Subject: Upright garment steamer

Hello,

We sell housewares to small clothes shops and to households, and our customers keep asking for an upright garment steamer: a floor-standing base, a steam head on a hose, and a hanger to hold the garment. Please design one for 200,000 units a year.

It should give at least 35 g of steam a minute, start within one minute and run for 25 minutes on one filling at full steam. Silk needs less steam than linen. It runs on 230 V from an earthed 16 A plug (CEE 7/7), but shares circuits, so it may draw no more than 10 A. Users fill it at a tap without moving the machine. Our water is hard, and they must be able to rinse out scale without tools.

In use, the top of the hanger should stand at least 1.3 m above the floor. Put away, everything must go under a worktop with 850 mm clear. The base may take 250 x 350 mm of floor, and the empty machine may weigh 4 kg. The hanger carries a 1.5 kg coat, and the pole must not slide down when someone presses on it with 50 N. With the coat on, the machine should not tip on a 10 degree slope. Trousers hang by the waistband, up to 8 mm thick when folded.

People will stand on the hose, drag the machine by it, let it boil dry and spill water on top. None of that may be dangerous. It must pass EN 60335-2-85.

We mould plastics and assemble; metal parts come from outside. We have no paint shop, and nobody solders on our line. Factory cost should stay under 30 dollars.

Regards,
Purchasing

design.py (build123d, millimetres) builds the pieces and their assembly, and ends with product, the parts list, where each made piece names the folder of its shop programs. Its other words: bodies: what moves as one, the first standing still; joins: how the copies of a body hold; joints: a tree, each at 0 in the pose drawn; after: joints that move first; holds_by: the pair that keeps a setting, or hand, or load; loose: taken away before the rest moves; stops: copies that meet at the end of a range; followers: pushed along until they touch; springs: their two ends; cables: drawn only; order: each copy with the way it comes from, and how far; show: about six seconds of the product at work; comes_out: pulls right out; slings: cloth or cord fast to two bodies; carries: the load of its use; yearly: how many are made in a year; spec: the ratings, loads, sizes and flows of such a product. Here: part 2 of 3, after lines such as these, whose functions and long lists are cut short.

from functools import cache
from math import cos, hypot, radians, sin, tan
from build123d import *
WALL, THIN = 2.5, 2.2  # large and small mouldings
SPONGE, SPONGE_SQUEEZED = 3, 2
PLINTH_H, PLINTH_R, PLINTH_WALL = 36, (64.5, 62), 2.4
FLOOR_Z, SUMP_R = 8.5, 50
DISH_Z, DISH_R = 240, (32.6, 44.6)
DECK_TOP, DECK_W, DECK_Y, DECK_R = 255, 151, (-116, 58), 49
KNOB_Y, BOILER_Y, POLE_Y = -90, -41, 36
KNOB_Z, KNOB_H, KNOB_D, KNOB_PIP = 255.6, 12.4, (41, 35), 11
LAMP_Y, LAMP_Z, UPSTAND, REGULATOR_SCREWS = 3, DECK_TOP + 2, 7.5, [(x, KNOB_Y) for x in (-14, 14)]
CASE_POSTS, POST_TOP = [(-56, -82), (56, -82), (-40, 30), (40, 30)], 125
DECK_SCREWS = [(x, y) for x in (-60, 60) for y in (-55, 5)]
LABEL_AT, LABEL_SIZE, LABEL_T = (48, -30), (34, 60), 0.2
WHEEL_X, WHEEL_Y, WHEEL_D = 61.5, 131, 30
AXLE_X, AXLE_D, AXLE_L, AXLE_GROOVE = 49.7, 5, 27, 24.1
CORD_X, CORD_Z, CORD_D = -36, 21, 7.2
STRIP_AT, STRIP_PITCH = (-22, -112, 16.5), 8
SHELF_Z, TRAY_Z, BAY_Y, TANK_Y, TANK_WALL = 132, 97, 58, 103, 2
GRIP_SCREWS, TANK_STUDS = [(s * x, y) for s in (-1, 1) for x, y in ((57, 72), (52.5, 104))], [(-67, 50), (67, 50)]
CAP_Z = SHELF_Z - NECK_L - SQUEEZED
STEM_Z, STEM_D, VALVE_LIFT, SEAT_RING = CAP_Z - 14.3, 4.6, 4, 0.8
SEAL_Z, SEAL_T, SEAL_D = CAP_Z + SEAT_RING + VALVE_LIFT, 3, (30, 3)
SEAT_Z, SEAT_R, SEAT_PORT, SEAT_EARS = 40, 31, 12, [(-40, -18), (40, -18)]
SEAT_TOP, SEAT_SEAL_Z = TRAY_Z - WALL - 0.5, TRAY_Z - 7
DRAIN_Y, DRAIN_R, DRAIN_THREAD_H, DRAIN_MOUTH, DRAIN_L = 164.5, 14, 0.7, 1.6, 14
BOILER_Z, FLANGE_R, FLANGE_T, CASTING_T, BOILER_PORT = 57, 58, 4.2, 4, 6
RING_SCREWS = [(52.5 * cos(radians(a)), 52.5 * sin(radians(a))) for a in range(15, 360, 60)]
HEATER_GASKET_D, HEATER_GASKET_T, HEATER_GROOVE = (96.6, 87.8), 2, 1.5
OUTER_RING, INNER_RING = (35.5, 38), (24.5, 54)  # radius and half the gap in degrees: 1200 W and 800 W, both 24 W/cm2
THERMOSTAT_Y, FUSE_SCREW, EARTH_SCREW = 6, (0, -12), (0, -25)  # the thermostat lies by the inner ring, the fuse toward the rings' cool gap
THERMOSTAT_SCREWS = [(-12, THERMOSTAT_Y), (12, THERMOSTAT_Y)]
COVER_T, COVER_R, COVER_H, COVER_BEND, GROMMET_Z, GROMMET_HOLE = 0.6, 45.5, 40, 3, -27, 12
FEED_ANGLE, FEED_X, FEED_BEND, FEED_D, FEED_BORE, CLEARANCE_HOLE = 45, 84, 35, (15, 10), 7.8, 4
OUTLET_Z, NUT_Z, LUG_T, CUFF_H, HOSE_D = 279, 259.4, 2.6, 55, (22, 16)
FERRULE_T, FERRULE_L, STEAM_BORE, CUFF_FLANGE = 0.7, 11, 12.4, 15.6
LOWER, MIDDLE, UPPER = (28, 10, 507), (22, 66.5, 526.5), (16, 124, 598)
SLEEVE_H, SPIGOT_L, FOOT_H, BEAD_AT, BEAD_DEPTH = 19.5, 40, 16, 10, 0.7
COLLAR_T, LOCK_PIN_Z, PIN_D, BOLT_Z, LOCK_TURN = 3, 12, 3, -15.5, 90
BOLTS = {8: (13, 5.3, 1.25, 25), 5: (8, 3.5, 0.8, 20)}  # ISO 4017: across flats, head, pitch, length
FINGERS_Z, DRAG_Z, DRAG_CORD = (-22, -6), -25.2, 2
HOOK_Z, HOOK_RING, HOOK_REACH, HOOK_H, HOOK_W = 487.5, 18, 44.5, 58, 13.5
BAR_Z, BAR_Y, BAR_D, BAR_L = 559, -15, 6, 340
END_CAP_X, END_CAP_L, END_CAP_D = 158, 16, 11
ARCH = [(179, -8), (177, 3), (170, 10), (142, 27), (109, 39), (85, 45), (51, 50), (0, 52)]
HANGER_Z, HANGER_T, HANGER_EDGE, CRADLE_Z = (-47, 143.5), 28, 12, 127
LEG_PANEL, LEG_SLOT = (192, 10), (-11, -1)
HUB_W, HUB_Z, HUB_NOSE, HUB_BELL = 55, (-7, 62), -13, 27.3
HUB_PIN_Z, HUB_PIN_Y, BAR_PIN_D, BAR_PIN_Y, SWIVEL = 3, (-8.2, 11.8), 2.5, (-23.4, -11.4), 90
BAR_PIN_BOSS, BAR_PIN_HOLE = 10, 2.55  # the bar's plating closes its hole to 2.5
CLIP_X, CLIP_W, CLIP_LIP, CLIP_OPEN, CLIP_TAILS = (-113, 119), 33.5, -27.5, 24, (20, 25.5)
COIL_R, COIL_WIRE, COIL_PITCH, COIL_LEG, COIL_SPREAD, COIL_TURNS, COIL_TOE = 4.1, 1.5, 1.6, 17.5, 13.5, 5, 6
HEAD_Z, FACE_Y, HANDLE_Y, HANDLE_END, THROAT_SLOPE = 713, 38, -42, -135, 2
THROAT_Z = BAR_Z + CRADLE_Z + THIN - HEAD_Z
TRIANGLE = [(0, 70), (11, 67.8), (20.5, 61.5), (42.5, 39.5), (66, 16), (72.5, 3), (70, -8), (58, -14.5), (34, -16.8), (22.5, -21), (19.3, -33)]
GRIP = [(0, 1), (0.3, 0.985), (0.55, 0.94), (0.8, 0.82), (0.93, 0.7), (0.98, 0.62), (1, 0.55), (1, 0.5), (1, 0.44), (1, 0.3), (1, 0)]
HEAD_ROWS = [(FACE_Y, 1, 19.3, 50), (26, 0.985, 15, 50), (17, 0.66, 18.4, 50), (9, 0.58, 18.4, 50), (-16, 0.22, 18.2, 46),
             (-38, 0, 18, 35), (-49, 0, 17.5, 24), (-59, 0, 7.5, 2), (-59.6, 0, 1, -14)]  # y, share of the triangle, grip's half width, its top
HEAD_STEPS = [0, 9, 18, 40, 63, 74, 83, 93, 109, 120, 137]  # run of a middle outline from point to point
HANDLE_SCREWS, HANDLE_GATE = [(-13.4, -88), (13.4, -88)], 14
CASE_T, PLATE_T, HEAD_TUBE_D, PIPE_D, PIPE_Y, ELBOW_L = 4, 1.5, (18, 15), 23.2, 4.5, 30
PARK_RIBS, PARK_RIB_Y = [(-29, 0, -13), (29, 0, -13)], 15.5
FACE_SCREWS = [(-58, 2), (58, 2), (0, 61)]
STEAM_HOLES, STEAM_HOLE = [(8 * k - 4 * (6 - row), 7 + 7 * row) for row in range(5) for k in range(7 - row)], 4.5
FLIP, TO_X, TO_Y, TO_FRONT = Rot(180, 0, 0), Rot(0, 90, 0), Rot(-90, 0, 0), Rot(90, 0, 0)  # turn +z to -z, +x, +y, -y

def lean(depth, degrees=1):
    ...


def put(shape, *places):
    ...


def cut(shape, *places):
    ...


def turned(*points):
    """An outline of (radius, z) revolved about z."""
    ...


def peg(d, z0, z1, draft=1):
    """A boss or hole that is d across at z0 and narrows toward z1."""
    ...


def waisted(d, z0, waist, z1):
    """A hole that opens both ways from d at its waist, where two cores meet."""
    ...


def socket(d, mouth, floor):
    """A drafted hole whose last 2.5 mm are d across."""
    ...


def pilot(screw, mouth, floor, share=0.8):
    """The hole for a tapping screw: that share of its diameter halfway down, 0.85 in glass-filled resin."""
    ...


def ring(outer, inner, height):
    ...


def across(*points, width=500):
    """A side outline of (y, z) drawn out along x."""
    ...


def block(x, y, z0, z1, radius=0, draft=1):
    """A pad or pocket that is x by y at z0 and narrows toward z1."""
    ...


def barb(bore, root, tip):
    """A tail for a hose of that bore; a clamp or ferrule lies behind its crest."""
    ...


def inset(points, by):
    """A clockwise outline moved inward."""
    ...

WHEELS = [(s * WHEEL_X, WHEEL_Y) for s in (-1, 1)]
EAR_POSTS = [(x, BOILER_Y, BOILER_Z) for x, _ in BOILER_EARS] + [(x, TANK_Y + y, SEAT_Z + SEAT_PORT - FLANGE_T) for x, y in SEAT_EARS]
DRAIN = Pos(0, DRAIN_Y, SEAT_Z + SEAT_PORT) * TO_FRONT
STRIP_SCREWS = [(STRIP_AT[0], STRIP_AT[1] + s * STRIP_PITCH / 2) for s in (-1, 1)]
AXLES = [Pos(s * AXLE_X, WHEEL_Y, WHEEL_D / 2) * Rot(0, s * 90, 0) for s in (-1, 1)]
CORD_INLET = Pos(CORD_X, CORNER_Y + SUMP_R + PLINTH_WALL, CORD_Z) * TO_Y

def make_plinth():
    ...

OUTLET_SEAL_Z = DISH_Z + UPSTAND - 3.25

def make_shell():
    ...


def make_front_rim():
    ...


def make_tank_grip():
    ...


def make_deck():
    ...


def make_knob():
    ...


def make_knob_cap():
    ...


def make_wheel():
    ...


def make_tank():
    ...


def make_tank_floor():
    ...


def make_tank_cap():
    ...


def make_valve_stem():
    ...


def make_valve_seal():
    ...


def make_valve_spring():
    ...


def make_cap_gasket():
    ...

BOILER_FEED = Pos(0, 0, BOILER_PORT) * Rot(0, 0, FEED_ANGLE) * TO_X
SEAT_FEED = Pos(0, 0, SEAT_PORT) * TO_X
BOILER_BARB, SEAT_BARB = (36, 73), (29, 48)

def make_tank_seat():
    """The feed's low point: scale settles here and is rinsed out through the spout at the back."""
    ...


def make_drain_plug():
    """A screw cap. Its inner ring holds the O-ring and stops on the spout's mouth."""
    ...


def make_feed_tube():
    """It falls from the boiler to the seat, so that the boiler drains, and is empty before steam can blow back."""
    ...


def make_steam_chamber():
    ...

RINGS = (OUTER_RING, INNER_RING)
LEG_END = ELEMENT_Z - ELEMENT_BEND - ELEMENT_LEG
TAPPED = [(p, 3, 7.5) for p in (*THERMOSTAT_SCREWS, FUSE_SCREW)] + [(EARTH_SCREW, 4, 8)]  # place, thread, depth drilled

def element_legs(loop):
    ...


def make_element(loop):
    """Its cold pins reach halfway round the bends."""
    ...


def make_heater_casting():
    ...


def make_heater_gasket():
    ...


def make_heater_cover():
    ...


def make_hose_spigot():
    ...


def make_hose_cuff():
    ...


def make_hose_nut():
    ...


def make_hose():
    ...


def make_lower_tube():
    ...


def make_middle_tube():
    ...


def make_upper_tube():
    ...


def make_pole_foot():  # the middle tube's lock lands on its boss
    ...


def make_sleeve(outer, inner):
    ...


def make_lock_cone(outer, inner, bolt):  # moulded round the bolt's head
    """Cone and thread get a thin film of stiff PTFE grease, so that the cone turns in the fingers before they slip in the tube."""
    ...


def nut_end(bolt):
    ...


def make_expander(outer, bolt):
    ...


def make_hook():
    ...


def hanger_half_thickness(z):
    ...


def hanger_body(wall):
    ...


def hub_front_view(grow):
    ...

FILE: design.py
def hanger_opening():
    with BuildPart() as opening:
        with BuildSketch(Plane.XZ):
            with BuildLine():
                Spline(*ARCH, *[(-x, z) for x, z in ARCH[-2::-1]])
                x, z = ARCH[0]
                Polyline((x, z), (x + 0.8, -60), (-x - 0.8, -60), (-x, z))
            make_face()
        extrude(amount=30, both=True)
        add(hub_front_view(0.2))
    return opening.part

def leg_panels():
    """The sunk panel and strap slot in the front of each leg."""
    (x, top), (low, high) = LEG_PANEL, LEG_SLOT
    face = [(1 - hanger_half_thickness(z), z) for z in (-60, top)]
    with BuildPart() as panels:
        add(across(*face, (-60, top), (-60, -60), width=2 * x))
        put(block(2 * x - 1, high - low, 30, 5), Pos(0, 0, (low + high) / 2) * TO_FRONT)
    return panels.part


def make_hanger():
    with BuildPart() as hanger:
        add(hanger_body(0))
        with BuildPart(mode=Mode.PRIVATE) as room:
            add(hanger_body(WALL))
            cut(block(3.2, 60, 50, -52, draft=0.55), *[(s * (ARCH[0][0] + 1.9), 0) for s in (-1, 1)])  # inner walls of the legs
        cut(room.part)
        cut(hanger_opening())
        cut(leg_panels())
        add(peg(15, CRADLE_Z - 1, HUB_Z[1], 0.7))  # screw well
        cut(peg(10.6, CRADLE_Z + 2, HUB_Z[1] + WALL, 0.7) + peg(4.6, HUB_Z[1], CRADLE_Z, 0))
    return hanger.part


def hub_body(wall):
    side = [(-23.3, -12), (-23, 4), (-22, 6.5), (-20.3, 8), (-19.6, 48), (-18.4, 49), (-18.1, 66)]
    with BuildPart() as body:
        add(hub_front_view(-wall))
        add(across(*[(y + wall, z - wall / 2) for y, z in side], (18.1 - wall, 66), (19.5 - wall, -12)), mode=Mode.INTERSECT)
        add(Pos(0, 0, HUB_Z[0] - 3) * Sphere(HUB_BELL - wall, mode=Mode.PRIVATE) & Pos(0, -25) * block(60, 30, HUB_Z[0] - wall, 30, draft=0))  # bell at its foot
    return body.part


def swivel_slot():
    """The pole's pin swings here: a push on a shoulder turns the hanger, and only at the slot's ends does it work the lock.."""
    return Pos(0, 0, HUB_PIN_Z) * TO_Y * block(27.2, PIN_D + 1.3, 60, -PIN_D / 2, draft=0.55)


def bar_pin_boss():
    """It backs the bell round the bar's pin."""
    with BuildPart() as boss:
        put(block(BAR_PIN_BOSS + 0.4, 12, 8, -BAR_PIN_BOSS / 2), (0, BAR_Y - 10.2))
        fillet(boss.edges().group_by(Axis.Z)[0].filter_by(Axis.Y), BAR_PIN_BOSS / 2 - 0.5)
        add(hub_body(WALL / 2), mode=Mode.INTERSECT)
    return boss.part


def make_hub():
    seat, top = UPPER[2] - BAR_Z, HUB_Z[1] - WALL
    with BuildPart() as hub:
        add(hub_body(0))
        cut(hub_body(WALL))
        add(peg(UPPER[0] + 6.7, top, HUB_NOSE, 0.55))
        cut(socket(UPPER[0] + 0.1, HUB_NOSE, seat) + peg(UPPER[0] - 1.4, seat, top))  # for the pole
        cut(peg(UPPER[0] + 2.45, HUB_NOSE, HUB_NOSE + 2.2, 0))  # for the O-ring that brakes the swivel
        add(peg(9, top, top - 13.5))
        cut(pilot(4.2, HUB_Z[1], top - 12))
        add(bar_pin_boss())
        cut(peg(BAR_D + 0.2, -40, 40, 0), Pos(0, BAR_Y) * TO_X)
        cut(peg(BAR_PIN_D, -40, BAR_Y, 0), TO_Y)
        cut(swivel_slot())
    return hub.part


def make_bar():
    with BuildPart() as bar:
        add(peg(BAR_D, -BAR_L / 2, BAR_L / 2, 0))
        cut(peg(BAR_PIN_HOLE, -BAR_D, BAR_D, 0), TO_Y)
    return bar.part


def make_end_cap():
    with BuildPart() as cap:
        add(peg(END_CAP_D, 0, END_CAP_L))
        fillet(cap.edges().group_by(Axis.Z)[-1], 4.8)
        cut(socket(BAR_D - 0.4, 0, BAR_L / 2 - END_CAP_X))
    return cap.part


def jaw_inside(tail):
    return [(-0.65, CLIP_LIP), (-0.65, CLIP_LIP + 3.5), (-7, -3.5), (-7 - lean(tail + 3.5, 5), tail)]


def jaw(tail, knuckle_x):
    inside = jaw_inside(tail)
    with BuildPart() as body:
        add(across(*inside, *[(y - 2.6, z) for y, z in inside[::-1]]))
        put(across((-0.8, -0.7), (-0.02, -0.2), (-0.02, 0.2), (-0.8, 0.7)), (0, 0, CLIP_LIP + 1), (0, 0, CLIP_LIP + 2.7))  # teeth
        with Locations(Pos(0, 0, (tail + CLIP_LIP) / 2) * TO_FRONT):
            add(block(CLIP_W, tail - CLIP_LIP, 0, 13, 3.5), mode=Mode.INTERSECT)
        with BuildPart(mode=Mode.PRIVATE) as knuckle:
            with Locations(TO_Y):
                add(block(3.2, 12, -8.2, 5.4, draft=1))
            fillet(knuckle.edges().group_by(Axis.Y)[-1].filter_by(Axis.X), 5.2)
        put(knuckle.part, (-knuckle_x, 0, 0), (knuckle_x, 0, 0))
        cut(peg(BAR_D + 0.25, -20, 20, 0), TO_X)
    return body.part


def make_front_jaw():
    return jaw(CLIP_TAILS[0], 14)


def make_rear_jaw():
    with BuildPart() as rear:
        add(jaw(CLIP_TAILS[1], 10.7))
        put(block(3, 3, -9.5, 1.3), *[Pos(x, 0, 17) * TO_Y for x in (-9, 9)])  # stops for the front jaw
    return rear.part


COIL_ANGLE = 360 * COIL_TURNS + 180 - 2 * COIL_SPREAD


def coil():
    """The spring's coil about x: from the front leg, under the bar, to the rear leg."""
    length = COIL_PITCH * COIL_ANGLE / 360
    return Pos(-length / 2, 0, 0) * Rot(90 + COIL_SPREAD, 0, 0) * TO_X * Rot(0, 0, 90) * Edge.make_helix(COIL_PITCH, length, COIL_R).rotate(Axis.Z, 90)


def leg_way(end):
    way = coil() % end
    return Vector(0, way.Y, way.Z).normalized()


def make_clip_spring():
    wound = coil()
    knee, corner = (wound @ 1 + leg_way(1) * length for length in (COIL_LEG, COIL_LEG + COIL_TOE))
    with BuildLine() as legs:
        Spline(wound @ 0 - leg_way(0) * COIL_LEG, wound @ 0, tangents=(leg_way(0), wound % 0))
        Spline(wound @ 1, knee, tangents=(wound % 1, leg_way(1)))
        FilletPolyline(knee, corner, corner - (COIL_TOE, 0, 0), radius=2 * COIL_WIRE)
    path = Wire([wound, *legs.edges()])
    with BuildPart() as spring:
        with BuildSketch(Plane(path @ 0, z_dir=path % 0)):
            Circle(COIL_WIRE / 2)
        sweep(path=path)
    return spring.part


# ---- Head ----

def head_section(y, share, half, top, wall):
    """The head's outline at one depth: the face's triangle blended into the grip."""
    foot = TRIANGLE[-1][1]
    triangle = inset([(-TRIANGLE[1][0], TRIANGLE[1][1])] + TRIANGLE, wall)[1:]
    grip = [(u * (half - wall), foot + v * (top - 1.2 * wall - foot)) for u, v in GRIP]
    side = [(share * a + (1 - share) * c, share * b + (1 - share) * d) for (a, b), (c, d) in zip(triangle[:-1] + [(triangle[-1][0], foot)], grip)]
    y += 0.8 * wall
    points = [Vector(-x, y, z) for x, z in side[:0:-1]] + [Vector(x, y, z) for x, z in side]
    end = HANDLE_END + wall + (HANDLE_Y - y) * tan(radians(1.5))
    outline = Edge.make_spline(points, [(0, 0, 1), (0, 0, -1)], parameters=[-s for s in HEAD_STEPS[:0:-1]] + HEAD_STEPS, scale=False)
    corners = [points[-1], Vector(side[-1][0], y, end), Vector(-side[-1][0], y, end), points[0]]
    return Wire([outline, *[Edge.make_line(a, b) for a, b in zip(corners, corners[1:])]])


@cache
def head_body(wall):
    rows = HEAD_ROWS
    for _ in range(2):  # corner cutting rounds the rows off
        rows = [rows[0], *[[p + t * (q - p) for p, q in zip(a, b)] for a, b in zip(rows, rows[1:]) for t in (0.25, 0.75)], rows[-1]]
    rows = [rows[0], *rows[3:-3:2], rows[-1]]
    return Solid.make_loft([head_section(*row, wall) for row in rows if row[2] > 2 * wall])


def throat(drop):
    """The corner behind the handle and under the neck."""
    slope = tan(radians(THROAT_SLOPE))
    return across((HANDLE_Y, -160), (80, -160), (80, THROAT_Z - drop + 80 * slope), (HANDLE_Y, THROAT_Z - drop + HANDLE_Y * slope))


def cuff_hole(side):
    """Half of the hole in the handle's end, which holds the connector's collar."""
    return Pos(0, HANDLE_Y + side * 0.2) * peg(17.4, HANDLE_END - 40, HANDLE_END + 4, 0)


FACE = Pos(0, FACE_Y) * Rot(90, 0, 0)  # x and y of the face's pieces are the head's x and z; their z points into the head


def make_head_shell():
    with BuildPart() as shell:
        add(head_body(0))
        rib = TO_Y * block(2.4, 20, FACE_Y, PARK_RIB_Y, draft=0.7) - across((PARK_RIB_Y - 1, -6), (PARK_RIB_Y - 1, -11), (PARK_RIB_Y + 4, -11))
        put(rib, *PARK_RIBS)  # they hook 12 mm deep behind the hanger
        with BuildPart(mode=Mode.PRIVATE) as room:  # bosses
            add(head_body(THIN))
            cut(peg(6.2, 0, 42, -0.7), *[FACE * Pos(p) for p in FACE_SCREWS])
            cut(peg(6.2, -1, 20, -0.7), *[Pos(x, HANDLE_Y, z) * TO_FRONT for x, z in HANDLE_SCREWS])
        cut(room.part)
        cut(throat(0))
        cut(pilot(2.9, 0, 10, 0.85), *[FACE * Pos(p) for p in FACE_SCREWS])
        cut(pilot(2.9, 0, 8, 0.85), *[Pos(x, HANDLE_Y, z) * TO_FRONT for x, z in HANDLE_SCREWS])
        cut(cuff_hole(1))
    return shell.part


def handle_back_body(wall):
    with BuildPart() as body:
        for z, depth in ((HANDLE_END - 2, 17.5), (-105, 17.5), (-75, 18), (-48, 20.5), (-20, 27)):
            with BuildSketch(Plane.XY.offset(z)):
                with Locations((0, HANDLE_Y - 1.5)):
                    Ellipse(17.8 - wall, depth - wall)
        loft()
        low = HANDLE_END + wall
        add(across((HANDLE_Y - wall, low), (0, low + 1), (0, 0), (HANDLE_Y - wall, 0)), mode=Mode.INTERSECT)
    return body.part


def make_handle_back():
    wells = [Pos(x, HANDLE_Y, z) * TO_Y for x, z in HANDLE_SCREWS]
    with BuildPart() as back:
        with BuildSketch(Plane.XY.offset(-40)):
            Polygon((-17.9, HANDLE_Y), (17.9, HANDLE_Y), (20.2, FACE_Y + CASE_T), (-20.2, FACE_Y + CASE_T), align=None)
        extrude(amount=30)
        cut(throat(THIN))
        add(handle_back_body(0))
        add(throat(0), mode=Mode.INTERSECT)
        with BuildPart(mode=Mode.PRIVATE) as room:
            add(handle_back_body(THIN))
            cut(peg(8.4, 0, 20, -0.7), *wells)
        cut(room.part)
        cut(peg(6.2, 20, THIN, 0.7) + peg(3.2, -1, 5, 0), *wells)
        cut(cuff_hole(-1))
    return back.part


def make_head_connector():
    with BuildPart() as connector:
        add(turned((0, -4), (11.4, -4), (12.2, -2.2), (12.2, -1.6), (11.4, -1.6), (11.4, -0.2), (8.5, -0.2), (8.5, 2.8), (12.2, 2.8), (12.2, 5), (0, 5)))
        add(barb(HEAD_TUBE_D[1], 5, 21))
        put(barb(HOSE_D[1], 4, 20), FLIP)
        cut(waisted(STEAM_BORE, -20, 5, 21))
    return connector.part


def make_handle_cuff():
    with BuildPart() as cuff:  # its lip snaps over the connector's flange
        add(turned((11.7, -0.1), (16.6, -0.1), (17.7, -1.5), (18.2, -4), (17.7, -8), (16.4, -11), (15.4, -11), (15.2, -2.6), (13.7, -2.6), (13.45, -17),
                   (12.5, -17), (12.3, -1.6), (11.7, -1.6)))
        cut(turned(*[(HANDLE_GATE + r, z) for r, z in ((-1.8, 0), (-1.5, -0.7), (1.6, -0.7), (1.9, 0))]))  # room for the gates' scars on the handle's end
    return cuff.part


def make_head_tube():
    return ring(*HEAD_TUBE_D, PIPE_Y - ELBOW_L - HANDLE_END + 8)  # straight, from the connector's collar to the steam case's elbow


def face_outline(less):
    with BuildSketch() as face:
        Polygon((0, 83.5), (-92.5, -9), (0, -24.3), (92.5, -9), align=None)
        for corner, r in (((0, 85), 30), ((-94, -9), 18), ((94, -9), 18), ((0, -24), 80)):
            fillet(face.vertices().sort_by_distance((*corner, 0))[0], r)
        if less:
            offset(amount=-less)
    return face.sketch

def steam_room(grow):
    with BuildSketch() as room:
        Polygon((-32, 2), (32, 2), (0, 32), align=None)
        offset(amount=10 + grow)
    return room.sketch


ELBOW = Pos(0, PIPE_Y, FACE_Y - HANDLE_Y) * TO_FRONT


def case_pipe(wall):
    """The pipe from the steam room through the neck, closed over the handle."""
    with BuildPart() as pipe:
        put(peg(PIPE_D - 2 * wall, 9 - wall, FACE_Y - HANDLE_Y + 10.3 - wall, 0.8), (0, PIPE_Y))
        fillet(pipe.edges().group_by(Axis.Z)[-1], 7 - wall)
    return pipe.part


def elbow_core():
    return ELBOW * peg(STEAM_BORE + 0.4, ELBOW_L + 1, 0, 0.55)


def make_steam_case():  # its edge shows round the head
    tube = HEAD_TUBE_D[1] / 2
    with BuildPart() as case:
        extrude(face_outline(0), -CASE_T, taper=1)
        extrude(steam_room(2), 10, taper=12)
        add(case_pipe(0))
        put(turned((0, 0), (tube + 0.45, 0), (tube + 0.15, ELBOW_L - 2), (tube - 0.1, ELBOW_L), (0, ELBOW_L)), ELBOW)
        extrude(steam_room(0.8).moved(Pos(0, 0, -CASE_T)), CASE_T + 8, taper=12, mode=Mode.SUBTRACT)
        extrude(steam_room(8).moved(Pos(0, 0, -CASE_T)), SPONGE_SQUEEZED, mode=Mode.SUBTRACT)
        cut(case_pipe(THIN))
        cut(elbow_core())
        cut(peg(3.4, -CASE_T, 0) + peg(4.2, -CASE_T, 0.5 - CASE_T, 45), *FACE_SCREWS)
    return case.part


def make_face_gasket():
    with BuildPart() as gasket:
        extrude(steam_room(7.8) - steam_room(2.5), SPONGE)
    return gasket.part


def make_face_plate():
    with BuildPart() as plate:
        extrude(face_outline(3), PLATE_T)
        cut(peg(STEAM_HOLE, 0, PLATE_T, 0), *STEAM_HOLES)
        cut(peg(3.5, 0, PLATE_T, 0) + peg(5.5, 0, 1, 45), *FACE_SCREWS)
    return plate.part


# ---- Bought parts ----

REGULATOR_TABS = [(-12, -10), (12, -10), (-12, 10), (12, 10)]  # live in, outer ring, inner ring, lamp


def make_tapping_screw(d, length):
    head = {2.2: 4.2, 2.9: 5.5, 3.5: 6.6, 4.2: 8}[d] / 2
    return turned((0, -length), (0.1 * d, -length), (d / 2, 0.8 * d - length), (d / 2, 0), (head, 0), (head, 0.48 * d), (0.65 * d, 0.83 * d), (0, 0.83 * d))


def make_pan_screw(d, length):
    head, high = {3: (2.8, 2.4), 4: (4, 3.1)}[d]
    return turned((0, -length), (0.39 * d, -length), (d / 2, 0.12 * d - length), (d / 2, 0), (head, 0), (head, 0.45 * high), (0.6 * head, high), (0, high))


def make_countersunk_screw():
    with BuildPart() as screw:
        add(turned((0, -13), (0.3, -13), (1.45, -10.7), (1.45, -1.3), (2.75, 0), (0, 0)))
        cut(block(3, 0.7, 0, -1, draft=10), Rot(0, 0, 0), Rot(0, 0, 90))
    return screw.part


def make_bolt(d):
    flats, head, _, length = BOLTS[d]
    with BuildPart() as bolt:
        with BuildSketch():
            RegularPolygon(flats / 2, 6, major_radius=False)
        extrude(amount=head)
        add(peg(d, 0, -length, 0))
    return bolt.part


def make_pin(d, length):
    with BuildPart() as pin:  # ISO 8752
        add(turned((0.3 * d, 0), (0.4 * d, 0), (d / 2, 0.2 * d), (d / 2, length - 0.2 * d), (0.4 * d, length), (0.3 * d, length)))
        cut(block(0.12 * d, d, 0, length, draft=0), (0, d / 2))
    return pin.part


def make_axle():
    r, groove = AXLE_D / 2, AXLE_GROOVE
    return turned((0, -1.5), (4, -1.5), (4, 0), (r, 0), (r, groove), (1.6, groove), (1.6, groove + 0.65), (r, groove + 0.65), (r, AXLE_L), (0, AXLE_L))


def make_e_clip():
    return ring(7, 3.2, 0.6) - Pos(0, 4) * block(2.7, 8, 0, 0.6, draft=0)  # DIN 6799


def make_o_ring(bore, cord):
    return Solid.make_torus((bore + cord) / 2, cord / 2)


def make_clamp(d):
    with BuildPart() as clamp:
        add(ring(d + 0.6, d - 0.4, 5))
        put(block(2.5, 4, 0, 5, draft=0), (-d / 2 - 1.2, 0))
    return clamp.part


def make_ferrule():
    r, stem = HOSE_D[0] / 2 - 0.4, HOSE_D[1] / 2 + 0.08  # as crimped
    return turned((stem, 0), (r + FERRULE_T, 0), (r + FERRULE_T, FERRULE_L), (r, FERRULE_L), (r, FERRULE_T), (stem, FERRULE_T))


def make_knob_ring():
    return ring(10.8, 9.85, 6) - Pos(0, 5) * block(1, 4, 0, 6, draft=0)  # as fitted


def make_regulator():
    with BuildPart() as body:
        add(block(44, 32, 0, -24, 3, 0) + peg(9, 0, 2, 0))
        cut(peg(6.2, 2, -9, 0))
        cut(peg(4, 0, -8, 0), *[(x, 0) for x, _ in REGULATOR_SCREWS])
        put(block(6.3, 0.8, -24, -32, draft=0), *REGULATOR_TABS)
    return body.part


def make_regulator_shaft():
    with BuildPart() as shaft:
        add(peg(6, -8, 23, 0))
        cut(block(8, 4, 5, 23, draft=0), (0, 3.6))
    return shaft.part


def make_thermostat():
    with BuildPart() as thermostat:
        add(turned((0, 0), (8.1, 0), (8.1, 4.5), (7.5, 4.5), (7.5, 13), (0, 13)) + block(32, 8, 0, 0.9, 3.9, 0))
        cut(peg(3.4, 0, 1, 0), *[(x, 0) for x, _ in THERMOSTAT_SCREWS])
        put(block(0.8, 6.3, 13, 22, draft=0), (-6, 0), (6, 0))
    return thermostat.part


def make_thermal_fuse():
    with BuildPart() as fuse:
        put(peg(5, -8, 8, 0) + peg(1, -12, 12, 0), Pos(0, -6, 2.6) * TO_X)
        put(block(7, 10, 0, 0.9, 2, 0), (0, -2))
        cut(peg(3.4, 0, 1, 0))
    return fuse.part


def make_earth_lug():
    with BuildPart() as lug:
        add(ring(8, 4.3, 1.6))
        put(block(4, 5, 0, 1.6, draft=0), (0, 5.5))
        put(ring(4.2, 2.6, 7), Pos(0, 7, 2.15) * TO_Y)
    return lug.part


def make_grommet():
    with BuildPart() as grommet:
        add(turned((4, -3.5), (5.6, -3.5), (6.9, -1.6), (6.9, -1), (6, -1), (6, 0), (8, 0), (8, 2), (4, 2)))
        fillet(grommet.edges().filter_by(GeomType.CIRCLE).group_by(SortBy.RADIUS)[-1], 0.8)
    return grommet.part


def make_terminal_strip():
    poles = [(x, 0, 0) for x in (-STRIP_PITCH, 0, STRIP_PITCH)]
    with BuildPart() as strip:
        add(block(21, 5.1, 0, 2.5, draft=0))
        put(block(7, 16.5, 0, 6.4, draft=0), *poles)
        put(ring(6.1, 4.5, 6.6), *[(x, y, 6.4) for x, _, _ in poles for y in (-4.2, 4.2)])
        cut(peg(2.8, -9, 9, 0), *[Pos(x, 0, 3.4) * TO_Y for x, _, _ in poles])
        cut(peg(2.7, 0, 13, 0), (-STRIP_PITCH / 2, 0), (STRIP_PITCH / 2, 0))
    return strip.part


def make_lamp():
    with BuildPart() as lamp:
        add(turned((0, 3.1), (2, 3.1), (3.2, 1.8), (5.4, 1.8), (6, 1.2), (6, 0), (5, 0), (5, -30), (0, -30)))
        put(peg(1.4, -30, -45, 0), (-2, 0), (2, 0))
    return lamp.part


def make_lamp_nut():
    with BuildPart() as nut:
        with BuildSketch():
            RegularPolygon(6.5, 6, major_radius=False)
            Circle(5, mode=Mode.SUBTRACT)
        extrude(amount=-2)
    return nut.part


def make_warning_label():
    """Raise the pole before switching on; hold the head high and facing away until the hose has drained, and whenever it gurgles."""
    return block(*LABEL_SIZE, 0, LABEL_T, 3, 0)


def make_strain_relief():
    with BuildPart() as bush:
        add(turned((0, 0), (6.25, 0), (6.25, -2.5), (6.85, -2.5), (5.45, -9.9), (0, -9.9)))
        Box(20, 11.2, 30, mode=Mode.INTERSECT)
        add(peg(15.7, 0, 6.6, 0))
        cut(peg(CORD_D, -10, 7, 0))
    return bush.part


def make_plug():
    with BuildPart() as plug:  # CEE 7/7
        add(turned((0, 0), (18.4, 0), (18.4, 17.5), (19.75, 17.5), (19.75, 21.5), (9, 38), (6.6, 38), (5.2, 62), (0, 62)))
        put(peg(4.8, 0, -19, 0), (-9.5, 0), (9.5, 0))
    return plug.part


# ---- Assembly ----

BOILER, TANK, POLE = Pos(0, BOILER_Y, BOILER_Z), Pos(0, TANK_Y), Pos(0, POLE_Y)
SEAT, HANGER, HEAD = TANK * Pos(0, 0, SEAT_Z), POLE * Pos(0, 0, BAR_Z), POLE * Pos(0, 0, HEAD_Z)
COVER = BOILER * Pos(0, 0, -CASTING_T)
REGULATOR = Pos(0, KNOB_Y, DISH_Z - WALL)
HANDLE = HEAD * Pos(0, HANDLE_Y, HANDLE_END)
PLATE = HEAD * FACE * Pos(0, 0, -CASE_T - PLATE_T)
FEET = [POLE * Pos(0, 0, tube[1]) for tube in (MIDDLE, UPPER)]
CLIPS = [HANGER * Pos(x, BAR_Y) for x in CLIP_X]
PLUG = Pos(CORD_X, 420, 19.75) * TO_FRONT


def under_casting(place, drop=0):
    return COVER * Pos(*place, -drop) * FLIP


if __name__ == "__main__":
    screw_42, screw_35, screw_29, screw_29_short, screw_22 = (make_tapping_screw(*size) for size in ((4.2, 16), (3.5, 16), (2.9, 13), (2.9, 9.5), (2.2, 13)))
    screw_m3, screw_m4, face_screw, e_clip, ferrule = make_pan_screw(3, 6), make_pan_screw(4, 8), make_countersunk_screw(), make_e_clip(), make_ferrule()
    wheel, axle, end_cap, feed_clamp, head_clamp = make_wheel(), make_axle(), make_end_cap(), make_clamp(FEED_D[0]), make_clamp(HEAD_TUBE_D[0])
    front_jaw, rear_jaw, clip_spring = make_front_jaw(), make_rear_jaw(), make_clip_spring()
    assembly = Compound(children=[
        Pos() * make_plinth(),  # Plinth-1
        Pos() * make_shell(),  # Shell-1
        Pos() * make_front_rim(),  # Front rim-1
        Pos() * make_deck(),  # Deck-1
        *[Pos(*p, POST_TOP - WALL) * FLIP * screw_42 for p in CASE_POSTS],  # Case screw
        *[Pos(*p, DISH_Z - WALL) * FLIP * screw_29 for p in DECK_SCREWS],  # Deck screw
        *[Pos(*p, WHEEL_D / 2) * TO_X * wheel for p in WHEELS],  # Wheel
        *[place * axle for place in AXLES],  # Axle
        *[place * Pos(0, 0, AXLE_GROOVE) * e_clip for place in AXLES],  # Axle clip
        REGULATOR * make_regulator(),  # Regulator-1
        REGULATOR * make_regulator_shaft(),  # Regulator shaft-1
        *[Pos(*p, DISH_Z) * screw_m4 for p in REGULATOR_SCREWS],  # Regulator screw
        Pos(0, KNOB_Y, KNOB_Z) * make_knob(),  # Knob-1
        Pos(0, KNOB_Y, KNOB_Z - 7.5) * make_knob_ring(),  # Knob ring-1
        Pos(0, KNOB_Y, KNOB_Z + KNOB_H) * make_knob_cap(),  # Knob cap-1
        Pos(0, LAMP_Y, LAMP_Z) * make_lamp(),  # Lamp-1
        Pos(0, LAMP_Y, DECK_TOP - THIN) * make_lamp_nut(),  # Lamp nut-1
        Pos(*LABEL_AT, DECK_TOP) * make_warning_label(),  # Warning label-1
        Pos(STRIP_AT) * Rot(0, 0, 90) * make_terminal_strip(),  # Terminal strip-1
        *[Pos(*p, STRIP_AT[2] + 6.4) * screw_22 for p in STRIP_SCREWS],  # Strip screw
        CORD_INLET * make_strain_relief(),  # Strain relief-1
        PLUG * make_plug(),  # Mains plug-1
        BOILER * make_steam_chamber(),  # Steam chamber-1
        BOILER * make_heater_casting(),  # Heater casting-1
        Pos(0, BOILER_Y, OUTLET_SEAL_Z) * make_o_ring(24, 2.5),  # Outlet seal-1
        BOILER * make_element(OUTER_RING),  # Heating element-1
        BOILER * make_element(INNER_RING),  # Inner heating element-1
        BOILER * Pos(0, 0, -HEATER_GROOVE) * make_heater_gasket(),  # Heater gasket-1
        COVER * make_heater_cover(),  # Heater cover-1
        COVER * Pos(0, 0.1 - COVER_R, GROMMET_Z) * TO_FRONT * make_grommet(),  # Grommet-1
        *[under_casting(p, COVER_T) * screw_35 for p in RING_SCREWS],  # Flange screw
        under_casting((0, THERMOSTAT_Y)) * make_thermostat(),  # Thermostat-1
        under_casting(FUSE_SCREW) * make_thermal_fuse(),  # Thermal fuse-1
        *[under_casting(p, 0.9) * screw_m3 for p in (*THERMOSTAT_SCREWS, FUSE_SCREW)],  # Cut-out screw
        under_casting(EARTH_SCREW) * make_earth_lug(),  # Earth lug-1
        under_casting(EARTH_SCREW, 1.6) * ring(7.6, 4.1, 0.9),  # Earth washer-1
        under_casting(EARTH_SCREW, 2.5) * screw_m4,  # Earth screw-1
        SEAT * make_tank_seat(),  # Tank seat-1
        TANK * Pos(0, 0, SEAT_SEAL_Z) * make_o_ring(2 * SEAT_R, 3),  # Seat O-ring-1
        *[Pos(x, y, z + FLANGE_T) * screw_35 for x, y, z in EAR_POSTS],  # Ear screw
        BOILER * make_feed_tube(),  # Feed tube-1
        *[place * Pos(0, 0, tip - 10.8) * feed_clamp for place, (_, tip) in ((BOILER * BOILER_FEED, BOILER_BARB), (SEAT * SEAT_FEED, SEAT_BARB))],  # Feed clamp
        DRAIN * make_drain_plug(),  # Drain plug-1
        DRAIN * Pos(0, 0, DRAIN_MOUTH / 2) * make_o_ring(24, 2),  # Drain O-ring-1
        Pos() * make_tank(),  # Tank-1
        TANK * Pos(0, 0, SHELF_Z) * make_tank_floor(),  # Tank floor-1
        Pos() * make_tank_grip(),  # Tank grip-1
        *[Pos(*p, DISH_Z + 2) * screw_29_short for p in GRIP_SCREWS],  # Grip screw
        TANK * Pos(0, 0, CAP_Z) * make_tank_cap(),  # Tank cap-1
        TANK * Pos(0, 0, CAP_Z) * make_cap_gasket(),  # Cap gasket-1
        TANK * Pos(0, 0, STEM_Z) * make_valve_stem(),  # Valve stem-1
        TANK * Pos(0, 0, SEAL_Z) * make_valve_seal(),  # Valve seal-1
        TANK * Pos(0, 0, STEM_Z + 2) * make_valve_spring(),  # Valve spring-1
        Pos(0, BOILER_Y, OUTLET_Z) * make_hose_spigot(),  # Hose spigot-1
        Pos(0, BOILER_Y, OUTLET_Z + THIN) * make_hose_cuff(),  # Hose cuff-1
        Pos(0, BOILER_Y, OUTLET_Z - 9.6) * make_o_ring(15, 2),  # Cuff O-ring-1
        Pos(0, BOILER_Y, NUT_Z) * make_hose_nut(),  # Hose nut-1
        Pos() * make_hose(),  # Steam hose-1
        *[place * ferrule for place in (Pos(0, BOILER_Y, OUTLET_Z + THIN), HANDLE * Pos(0, 0, -4) * FLIP)],  # Ferrule
        POLE * Pos(0, 0, LOWER[1]) * make_lower_tube(),  # Lower tube-1
        POLE * Pos(0, 0, LOWER[1]) * make_pole_foot(),  # Pole foot-1
        POLE * Pos(0, 0, FLOOR_Z - PLINTH_WALL) * FLIP * screw_42,  # Pole screw-1
        FEET[0] * make_middle_tube(),  # Middle tube-1
        FEET[1] * make_upper_tube(),  # Upper tube-1
        POLE * Pos(0, 0, LOWER[2]) * make_sleeve(LOWER, MIDDLE),  # Lower sleeve-1
        POLE * Pos(0, 0, MIDDLE[2]) * make_sleeve(MIDDLE, UPPER),  # Upper sleeve-1
        FEET[0] * make_lock_cone(LOWER, MIDDLE, 8),  # Lower cone-1
        FEET[1] * make_lock_cone(MIDDLE, UPPER, 5),  # Upper cone-1
        FEET[0] * make_expander(LOWER, 8),  # Lower expander-1
        FEET[1] * make_expander(MIDDLE, 5),  # Upper expander-1
        FEET[0] * Pos(0, 0, DRAG_Z) * make_o_ring(22, DRAG_CORD),  # Lower drag ring-1
        FEET[1] * Pos(0, 0, DRAG_Z) * make_o_ring(16, DRAG_CORD),  # Upper drag ring-1
        FEET[0] * Pos(0, 0, BOLT_Z) * make_bolt(8),  # Lower bolt-1
        FEET[1] * Pos(0, 0, BOLT_Z) * make_bolt(5),  # Upper bolt-1
        FEET[0] * Pos(0, -MIDDLE[0] / 2, LOCK_PIN_Z) * TO_Y * make_pin(PIN_D, MIDDLE[0]),  # Lower pin-1
        FEET[1] * Pos(0, -UPPER[0] / 2, LOCK_PIN_Z) * TO_Y * make_pin(PIN_D, UPPER[0]),  # Upper pin-1
        POLE * Pos(0, 0, HOOK_Z) * make_hook(),  # Hook-1
        HANGER * make_hub(),  # Hub-1
        HANGER * Pos(0, HUB_PIN_Y[0], HUB_PIN_Z) * TO_Y * make_pin(PIN_D, HUB_PIN_Y[1] - HUB_PIN_Y[0]),  # Hub pin-1
        HANGER * Pos(0, 0, HUB_NOSE + 1.45) * make_o_ring(UPPER[0], 1.5),  # Swivel ring-1
        HANGER * make_hanger(),  # Hanger-1
        HANGER * Pos(0, 0, HUB_Z[1] + WALL) * screw_42,  # Hanger screw-1
        HANGER * Pos(0, BAR_Y) * TO_X * make_bar(),  # Bar-1
        HANGER * Pos(0, BAR_PIN_Y[0]) * TO_Y * make_pin(BAR_PIN_D, BAR_PIN_Y[1] - BAR_PIN_Y[0]),  # Bar pin-1
        *[HANGER * Pos(s * END_CAP_X, BAR_Y) * Rot(0, s * 90, 0) * end_cap for s in (-1, 1)],  # End cap
        *[place * front_jaw for place in CLIPS],  # Front jaw
        *[place * Rot(0, 0, 180) * rear_jaw for place in CLIPS],  # Rear jaw
        *[place * clip_spring for place in CLIPS],  # Clip spring
        HEAD * make_head_shell(),  # Head shell-1
        HEAD * make_handle_back(),  # Handle back-1
        *[HANDLE * Pos(x, THIN, z - HANDLE_END) * TO_Y * screw_29_short for x, z in HANDLE_SCREWS],  # Handle screw
        HANDLE * make_head_connector(),  # Head connector-1
        HANDLE * make_handle_cuff(),  # Handle cuff-1
        HANDLE * Pos(0, 0, 5) * make_head_tube(),  # Head tube-1
        *[place * head_clamp for place in (HANDLE * Pos(0, 0, 9) * Rot(0, 0, 90), HEAD * FACE * ELBOW * Pos(0, 0, ELBOW_L - 9) * Rot(0, 0, 90))],  # Head clamp
        HEAD * FACE * make_steam_case(),  # Steam case-1
        HEAD * FACE * Pos(0, 0, (SPONGE_SQUEEZED - SPONGE) / 2 - CASE_T) * make_face_gasket(),  # Face gasket-1
        PLATE * make_face_plate(),  # Face plate-1
        *[PLATE * Pos(p) * FLIP * face_screw for p in FACE_SCREWS],  # Face screw
    ])


GLOSS, MATT, BEIGE, NATURAL = "#0c0c0c plastic", "#222222 plastic", "#cba083 plastic", "white plastic"

X, Y, Z, BACK_X, FRONT, BELOW = [1, 0, 0], [0, 1, 0], [0, 0, 1], [-1, 0, 0], [0, -1, 0], [0, 0, -1]


def made(name, material, finish, **more):
    return {name: {"folder": name.lower().replace(" ", "_"), "material": material, "finish": finish, **more}}

def bought(name, what, material=None, finish=None, **more):
    return {name: {"bought": what, **({"material": material, "finish": finish} if material else {}), **more}}


def spring_pin(name, d, length):
    return bought(name, f"slotted spring pin ISO 8752 {d} x {length:g}, heavy duty, stainless", "stainless spring steel 301", "stainless steel")


def screw_thread(d, pitch, start, end, male=False):
    return {"male": male, "d": d, "pitch": pitch, "from": list(start), "to": list(end)}


def copies(name, count):
    return [f"{name}-{k + 1}" for k in range(count)]


def at(place, *offset):
    return [round(v, 2) for v in (place * Pos(*offset or (0, 0, 0))).position]


def step(names, way=None, travel=40, **more):
    return {"put": [names] if isinstance(names, str) else names, **({"from": way, "travel": travel} if way else {}), **more}


def group(name, *steps):
    return {"group": name, "steps": list(steps)}


def wire(colour, *points, d=2.6):
    ways = [Vector(b) - Vector(a) for a, b in zip(points[:1] + points, points[1:] + points[-1:])]
    return {"d": d, "finish": f"{colour} rubber", "through": [["frame", list(p), [round(v, 2) for v in w.normalized()]] for p, w in zip(points, ways)]}


def wiring():
    """Live: strip, fuse, thermostat, regulator, and from there either element or both, and the lamp; neutral: strip to elements and lamp.
    The wires end in insulated receptacles. Those to the shell lie in loops along its sides, long enough to plug them on with the shell held off."""
    sheath, level = (-62, STRIP_AT[1], 19), STRIP_AT[2] + 3.4
    near, far = ([(STRIP_AT[0] + s * 4, STRIP_AT[1] + k * STRIP_PITCH, level) for k in (-1, 0, 1)] for s in (-1, 1))
    tab = [at(REGULATOR, x, y, -31) for x, y in REGULATOR_TABS]
    stat = [at(COVER, x, THERMOSTAT_Y, -21) for x in (-6, 6)]
    outer, inner = ([at(BOILER, *p, LEG_END - 7) for p in element_legs(loop)] for loop in RINGS)
    fuse, lamp = [at(COVER, x, FUSE_SCREW[1] + 6, -2.6) for x in (-12, 12)], [(x, LAMP_Y, LAMP_Z - 44) for x in (-2, 2)]

    def grommet(angle):
        x, z = 2.6 * cos(radians(angle)), 2.6 * sin(radians(angle))
        return [at(COVER, x, y - COVER_R, GROMMET_Z + z) for y in (-10, -3, 3)]

    def slack(side, out):
        """From the regulator along one side of the shell and back down to the front."""
        path = [(30, -108, 182), (72, -104, 174), (90, -60, 166), (88, -5, 150), (88, -5, 112), (90, -60, 96), (72, -106, 80), (26, -108, 54)]
        return [(side * (x + out), y - out, z) for x, y, z in path]

    return [  # the cord is 2 m long
        wire("black", at(PLUG, 0, 0, 62), (CORD_X, 320, 8), (CORD_X, 240, 4), at(CORD_INLET, 0, 0, 25), at(CORD_INLET, 0, 0, 6), at(CORD_INLET, 0, 0, -10),
             (CORD_X - 4, 108, 19), (-58, 90, 14), (-78, 56, 13), (-86, 0, 13), (-86, -72, 13), (-79, -103, 16), sheath, d=CORD_D),
        *[wire(colour, sheath, (-40, p[1], level), p, d=2.4) for colour, p in zip(("brown", "blue", "yellow"), near)],
        wire("brown", far[0], (-6, far[0][1], level), (4, -112, 23), *grommet(300), at(COVER, 3, -16, -26), at(COVER, 14, -9, -12), fuse[1]),
        wire("brown", fuse[0], at(COVER, -14, -4, -12), at(COVER, -13, 2, -26), stat[0]),
        wire("brown", tab[0], *slack(-1, 4), *grommet(120), at(COVER, -1, -16, -24), at(COVER, 5, -3, -28), stat[1]),
        wire("brown", tab[1], *slack(1, 0), *grommet(0), outer[1]),
        wire("brown", tab[2], (-16, -92, 188), *slack(-1, 0), *grommet(180), at(COVER, -4, -31, -32), inner[0]),
        wire("blue", far[1], (-7, far[1][1], level), *grommet(240), outer[0]),
        wire("blue", outer[0], at(COVER, -4, -36, -36), at(COVER, 5, -28, -36), inner[1]),
        wire("yellow", far[2], (-9, far[2][1], level), *grommet(60), at(COVER, 0, -41, -12), at(COVER, 0, EARTH_SCREW[1] - 11, -2.2)),
        wire("brown", lamp[0], (8, -8, 202), (30, -40, 204), (22, -68, 196), tab[3], d=1.4),
        wire("blue", lamp[1], (20, 0, 200), (48, -40, 196), (36, -100, 192), *slack(1, 4)[1:], (4, -118, 34), (-7, far[1][1], level + 2), far[1], d=1.4),
    ]


def pole_joints(name, on, outer, inner, bolt, moves):
    """A twist lock: a turn of the inner tube eases the expander off its cone, and the tube slides."""
    # It can be undone by some turns more, and is drawn up until it grips
    axis = {"at": [0, POLE_Y, inner[1]], "axis": Z}
    return [{"name": f"{name} slide", "type": "slide", "on": on, "moves": f"{name} expander", **axis, "range": [0, travel(outer, inner)],
             "after": {f"{name} lock": LOCK_TURN}, "holds_by": [f"{name.title()} expander-1", "Lower tube-1" if outer is LOWER else "Middle tube-1"]},
            {"name": f"{name} lock", "type": "screw", "on": f"{name} expander", "moves": moves, **axis, "pitch": BOLTS[bolt][2], "range": [0, 2 * LOCK_TURN]}]


def travel(outer, inner):
    return outer[2] - SPIGOT_L - inner[1] - 0.3


def clip_joints(side, k):
    axis, free = {"at": at(CLIPS[k]), "axis": X}, (END_CAP_X - abs(CLIP_X[k]) - 15.6, abs(CLIP_X[k]) - HUB_W / 2 - 0.4 - CLIP_W / 2)
    # A clip also swings on the bar; its spring presses its eyes on the bar, and that friction keeps it where it is put
    return [{"name": f"{side} clip", "type": "slide", "on": "hanger", "moves": f"{side} clip", **axis, "range": [-free[k], free[1 - k]]},
            {"name": f"{side} jaw", "type": "hinge", "on": f"{side} clip", "moves": f"{side} jaw", **axis, "range": [-CLIP_OPEN, 0], "holds_by": "hand"}]


def lock_steps(name):
    return group(f"{name} lock", step(f"{name} bolt-1"), step(f"{name} cone-1", Z), step(f"{name} expander-1", BELOW), step(f"{name} drag ring-1", BELOW))


def clip_steps(k):
    return group(f"clip {k}", step(f"Rear jaw-{k}"), step(f"Clip spring-{k}", FRONT), step(f"Front jaw-{k}", FRONT))


SIDES = ("left", "right")
FEED_WAYS = [[round(v, 4) for v in place.z_axis.direction] for place in (BOILER_FEED, SEAT_FEED)]
STAINLESS, SILICONE, TUBE = ("stainless steel 304", "stainless steel"), ("silicone", "white rubber"), ("aluminium 6063-T6", "aluminium")
EPDM = ("rubber EPDM", "black rubber")
REGULATOR_NAME, LAMP_NAME = "rotary heater switch, 4 positions (off, 1, 2, 1 + 2) with lamp contact, 250 V 16 A", "neon pilot lamp 230 V, M10 bush"

product = {
    "name": "Upright garment steamer",
    "yearly": 200000,
    "pieces": {
        **made("Plinth", "PP V0", BEIGE), **made("Shell", "PP V0", GLOSS), **made("Front rim", "PP", BEIGE), **made("Deck", "ABS V0", GLOSS),
        **made("Knob", "ABS", GLOSS), **made("Knob cap", "ABS", BEIGE), **made("Wheel", "PP", MATT),
        **made("Steam chamber", "PPS-GF40", NATURAL), **made("Heater gasket", "silicone", "orange rubber"),
        **made("Heater casting", "aluminium A380", "aluminium", threads=[screw_thread(d, {3: 0.5, 4: 0.7}[d], (*p, -CASTING_T), (*p, deep - 1.2 - CASTING_T)) for p, d, deep in TAPPED]),
        **made("Heater cover", "steel DC01", "zinc steel"), **made("Tank seat", "PP", NATURAL), **made("Drain plug", "PP", MATT),
        **made("Tank", "PP", "#3a3a3c plastic"), **made("Tank floor", "PP", "#3a3a3c plastic"), **made("Tank grip", "PP", BEIGE), **made("Tank cap", "PP", MATT),
        **made("Cap gasket", *SILICONE), **made("Valve stem", "acetal (POM)", NATURAL), **made("Valve seal", *SILICONE), **made("Valve spring", *STAINLESS),
        **made("Hose spigot", "PP-GF30", MATT), **made("Hose cuff", "PP", MATT), **made("Hose nut", "PP", GLOSS),
        **made("Lower tube", *TUBE, set=True), **made("Middle tube", *TUBE, set=True), **made("Upper tube", *TUBE), **made("Pole foot", "PA6", NATURAL),
        **made("Lower sleeve", "PA6", MATT), **made("Upper sleeve", "PA6", MATT), **made("Lower cone", "PA6-GF30", NATURAL), **made("Upper cone", "PA6-GF30", NATURAL),
        **made("Lower expander", "PA6", NATURAL, threads=[screw_thread(8, 1.25, (0, 0, FINGERS_Z[0]), (0, 0, nut_end(8)))]),
        **made("Upper expander", "PA6", NATURAL, threads=[screw_thread(5, 0.8, (0, 0, FINGERS_Z[0]), (0, 0, nut_end(5)))]),
        **made("Hook", "PA6", MATT), **made("Hub", "ABS", GLOSS), **made("Hanger", "PP", GLOSS), **made("Bar", "mild steel S235", "chrome"), **made("End cap", "rubber EPDM", "black rubber"),
        **made("Front jaw", "ABS", MATT), **made("Rear jaw", "ABS", MATT), **made("Clip spring", "stainless spring steel 301", "stainless steel", flexible=True),
        **made("Head shell", "PBT-GF30", GLOSS), **made("Handle back", "PBT-GF30", GLOSS), **made("Head connector", "PP-GF30", MATT), **made("Handle cuff", "PP", GLOSS),
        **made("Steam case", "PP-GF30", GLOSS), **made("Face plate", *STAINLESS),
        **made("Face gasket", "foam", "white rubber"),  # closed-cell silicone sponge
        **bought("Steam hose", "braided silicone steam hose 16 x 22, by the metre", "fabric braid on silicone", "#26272b rubber", grams=325, flexible=True),
        **bought("Feed tube", "silicone tube 10 x 15, by the metre", *SILICONE, flexible=True), **bought("Head tube", "silicone tube 15 x 18, by the metre", *SILICONE, flexible=True),
        **bought("Feed clamp", "ear hose clamp 15 mm", *STAINLESS, grams=1), **bought("Head clamp", "ear hose clamp 18 mm", *STAINLESS, grams=2),
        **bought("Ferrule", "crimp ferrule for a 22 mm hose, 11 long", *STAINLESS, grams=4),
        **bought("Knob ring", "knob compression ring for a 10 mm hub", "spring steel", "blackened steel", flexible=True),
        **bought("Lower drag ring", "ORING 22x2", *EPDM), **bought("Upper drag ring", "ORING 16x2", *EPDM),  # 50 Shore A, fitted dry
        **bought("Swivel ring", "ORING 16x1.5", *EPDM),
        **bought("Drain O-ring", "ORING 24x2", *EPDM), **bought("Seat O-ring", "ORING 62x3", *EPDM),
        **bought("Cuff O-ring", "ORING 15x2", *SILICONE), **bought("Outlet seal", "ORING 24x2.5", *SILICONE),
        **bought("Heating element", "tubular heating element 230 V 1200 W, 8 mm, ring 71, for casting in", *STAINLESS, grams=48),
        **bought("Inner heating element", "tubular heating element 230 V 800 W, 8 mm, ring 49, for casting in", *STAINLESS, grams=35),
        **bought("Thermostat", "snap disc thermostat 250 V 10 A, ceramic, opens at 130 C", "steatite ceramic", "white ceramic", grams=8),
        **bought("Thermal fuse", "thermal fuse 240 C 15 A 250 V, sleeved, with bracket", "steel", "nickel", grams=3),
        **bought("Earth lug", "crimp eyelet terminal M4", "copper", "tin", grams=1), **bought("Earth washer", "spring lock washer M4, DIN 127 B, 4.1 x 7.6 x 0.9, A2", *STAINLESS),
        **bought("Grommet", "push-in rubber grommet for a 12 mm hole, 12 x 8, 1 mm panel", "silicone", "black rubber", flexible=True),
        **bought("Regulator", REGULATOR_NAME, "phenolic", NATURAL, grams=40, threads=[screw_thread(4, 0.7, (x, 0, -3), (x, 0, 0)) for x, _ in REGULATOR_SCREWS]),
        **bought("Regulator shaft", REGULATOR_NAME, "zinc steel", "zinc steel", grams=6),
        **bought("Lamp", LAMP_NAME, "brass", "red plastic", grams=10, threads=[screw_thread(10, 0.75, (0, 0, 0), (0, 0, -28), True)]),
        **bought("Lamp nut", LAMP_NAME, "brass", "nickel", grams=1, threads=[screw_thread(10, 0.75, (0, 0, 0), (0, 0, -2))]),
        **bought("Warning label", "printed self-adhesive vinyl label 34 x 60", "PVC", NATURAL),
        **bought("Terminal strip", "terminal strip, 3 poles, 2.5 mm2, 450 V, 24 A", "PA6", NATURAL, grams=7),
        **bought("Strain relief", "snap-in cord strain relief for a 7.2 mm cord", "PA6", "black plastic", grams=2),
        **bought("Mains plug", "earthed mains plug 16 A (CEE 7/7) on 2 m of 3 x 1 mm2 cord", "PVC", "black plastic", grams=196),
        **bought("Case screw", "TAPPING 4.2x16"), **bought("Hanger screw", "TAPPING 4.2x16"), **bought("Pole screw", "TAPPING 4.2x16"),
        **bought("Flange screw", "TAPPING 3.5x16"), **bought("Ear screw", "TAPPING 3.5x16"),
        **bought("Deck screw", "TAPPING 2.9x13"), **bought("Grip screw", "TAPPING 2.9x9.5", *STAINLESS), **bought("Handle screw", "TAPPING 2.9x9.5", *STAINLESS),
        **bought("Strip screw", "TAPPING 2.2x13"), **bought("Regulator screw", "ISO7045 M4x8"), **bought("Earth screw", "ISO7045 M4x8", *STAINLESS), **bought("Cut-out screw", "ISO7045 M3x6"),
        **bought("Face screw", "countersunk tapping screw ISO 7050 ST2.9 x 13, A2", *STAINLESS, threads=[screw_thread(2.9, -1.3, (0, 0, -1.3), (0, 0, -13), True)]),
        **bought("Lower bolt", "ISO4017 M8x25"), **bought("Upper bolt", "ISO4017 M5x20"),
        **bought("Axle", "grooved clevis pin 5 x 27 for a DIN 6799 clip", "zinc steel", "zinc steel"), **bought("Axle clip", "DIN6799 3.2"),
        **spring_pin("Lower pin", PIN_D, MIDDLE[0]), **spring_pin("Upper pin", PIN_D, UPPER[0]),
        **spring_pin("Hub pin", PIN_D, HUB_PIN_Y[1] - HUB_PIN_Y[0]), **spring_pin("Bar pin", BAR_PIN_D, BAR_PIN_Y[1] - BAR_PIN_Y[0]),
    },
    "bodies": {
        "frame": ["Plinth-1"],
        "knob": ["Regulator shaft-1", "Knob-1", "Knob ring-1", "Knob cap-1"],
        "drain": ["Drain plug-1", "Drain O-ring-1"],
        "left wheel": ["Wheel-1"], "right wheel": ["Wheel-2"],
        "tank": ["Tank-1", "Tank floor-1", "Tank grip-1", *copies("Grip screw", 4)],
        "cap": ["Tank cap-1", "Cap gasket-1", "Valve spring-1"],
        "valve": ["Valve stem-1", "Valve seal-1"],
        "lower expander": ["Lower expander-1", "Lower drag ring-1"],
        "middle": ["Middle tube-1", "Lower cone-1", "Lower bolt-1", "Lower pin-1", "Upper sleeve-1"],
        "upper expander": ["Upper expander-1", "Upper drag ring-1"],
        "upper": ["Upper tube-1", "Upper cone-1", "Upper bolt-1", "Upper pin-1", "Hub pin-1"],
        "hanger": ["Hub-1", "Swivel ring-1", "Hanger-1", "Hanger screw-1", "Bar-1", "Bar pin-1", *copies("End cap", 2)],
        **{f"{side} clip": [f"Rear jaw-{k + 1}", f"Clip spring-{k + 1}"] for k, side in enumerate(SIDES)},
        **{f"{side} jaw": [f"Front jaw-{k + 1}"] for k, side in enumerate(SIDES)},
        "head": ["Head shell-1", "Handle back-1", "Head connector-1", "Ferrule-2", "Handle cuff-1", "Head tube-1", "Steam case-1", "Face gasket-1", "Face plate-1",
                 *copies("Handle screw", 2), *copies("Head clamp", 2), *copies("Face screw", 3)],
    },
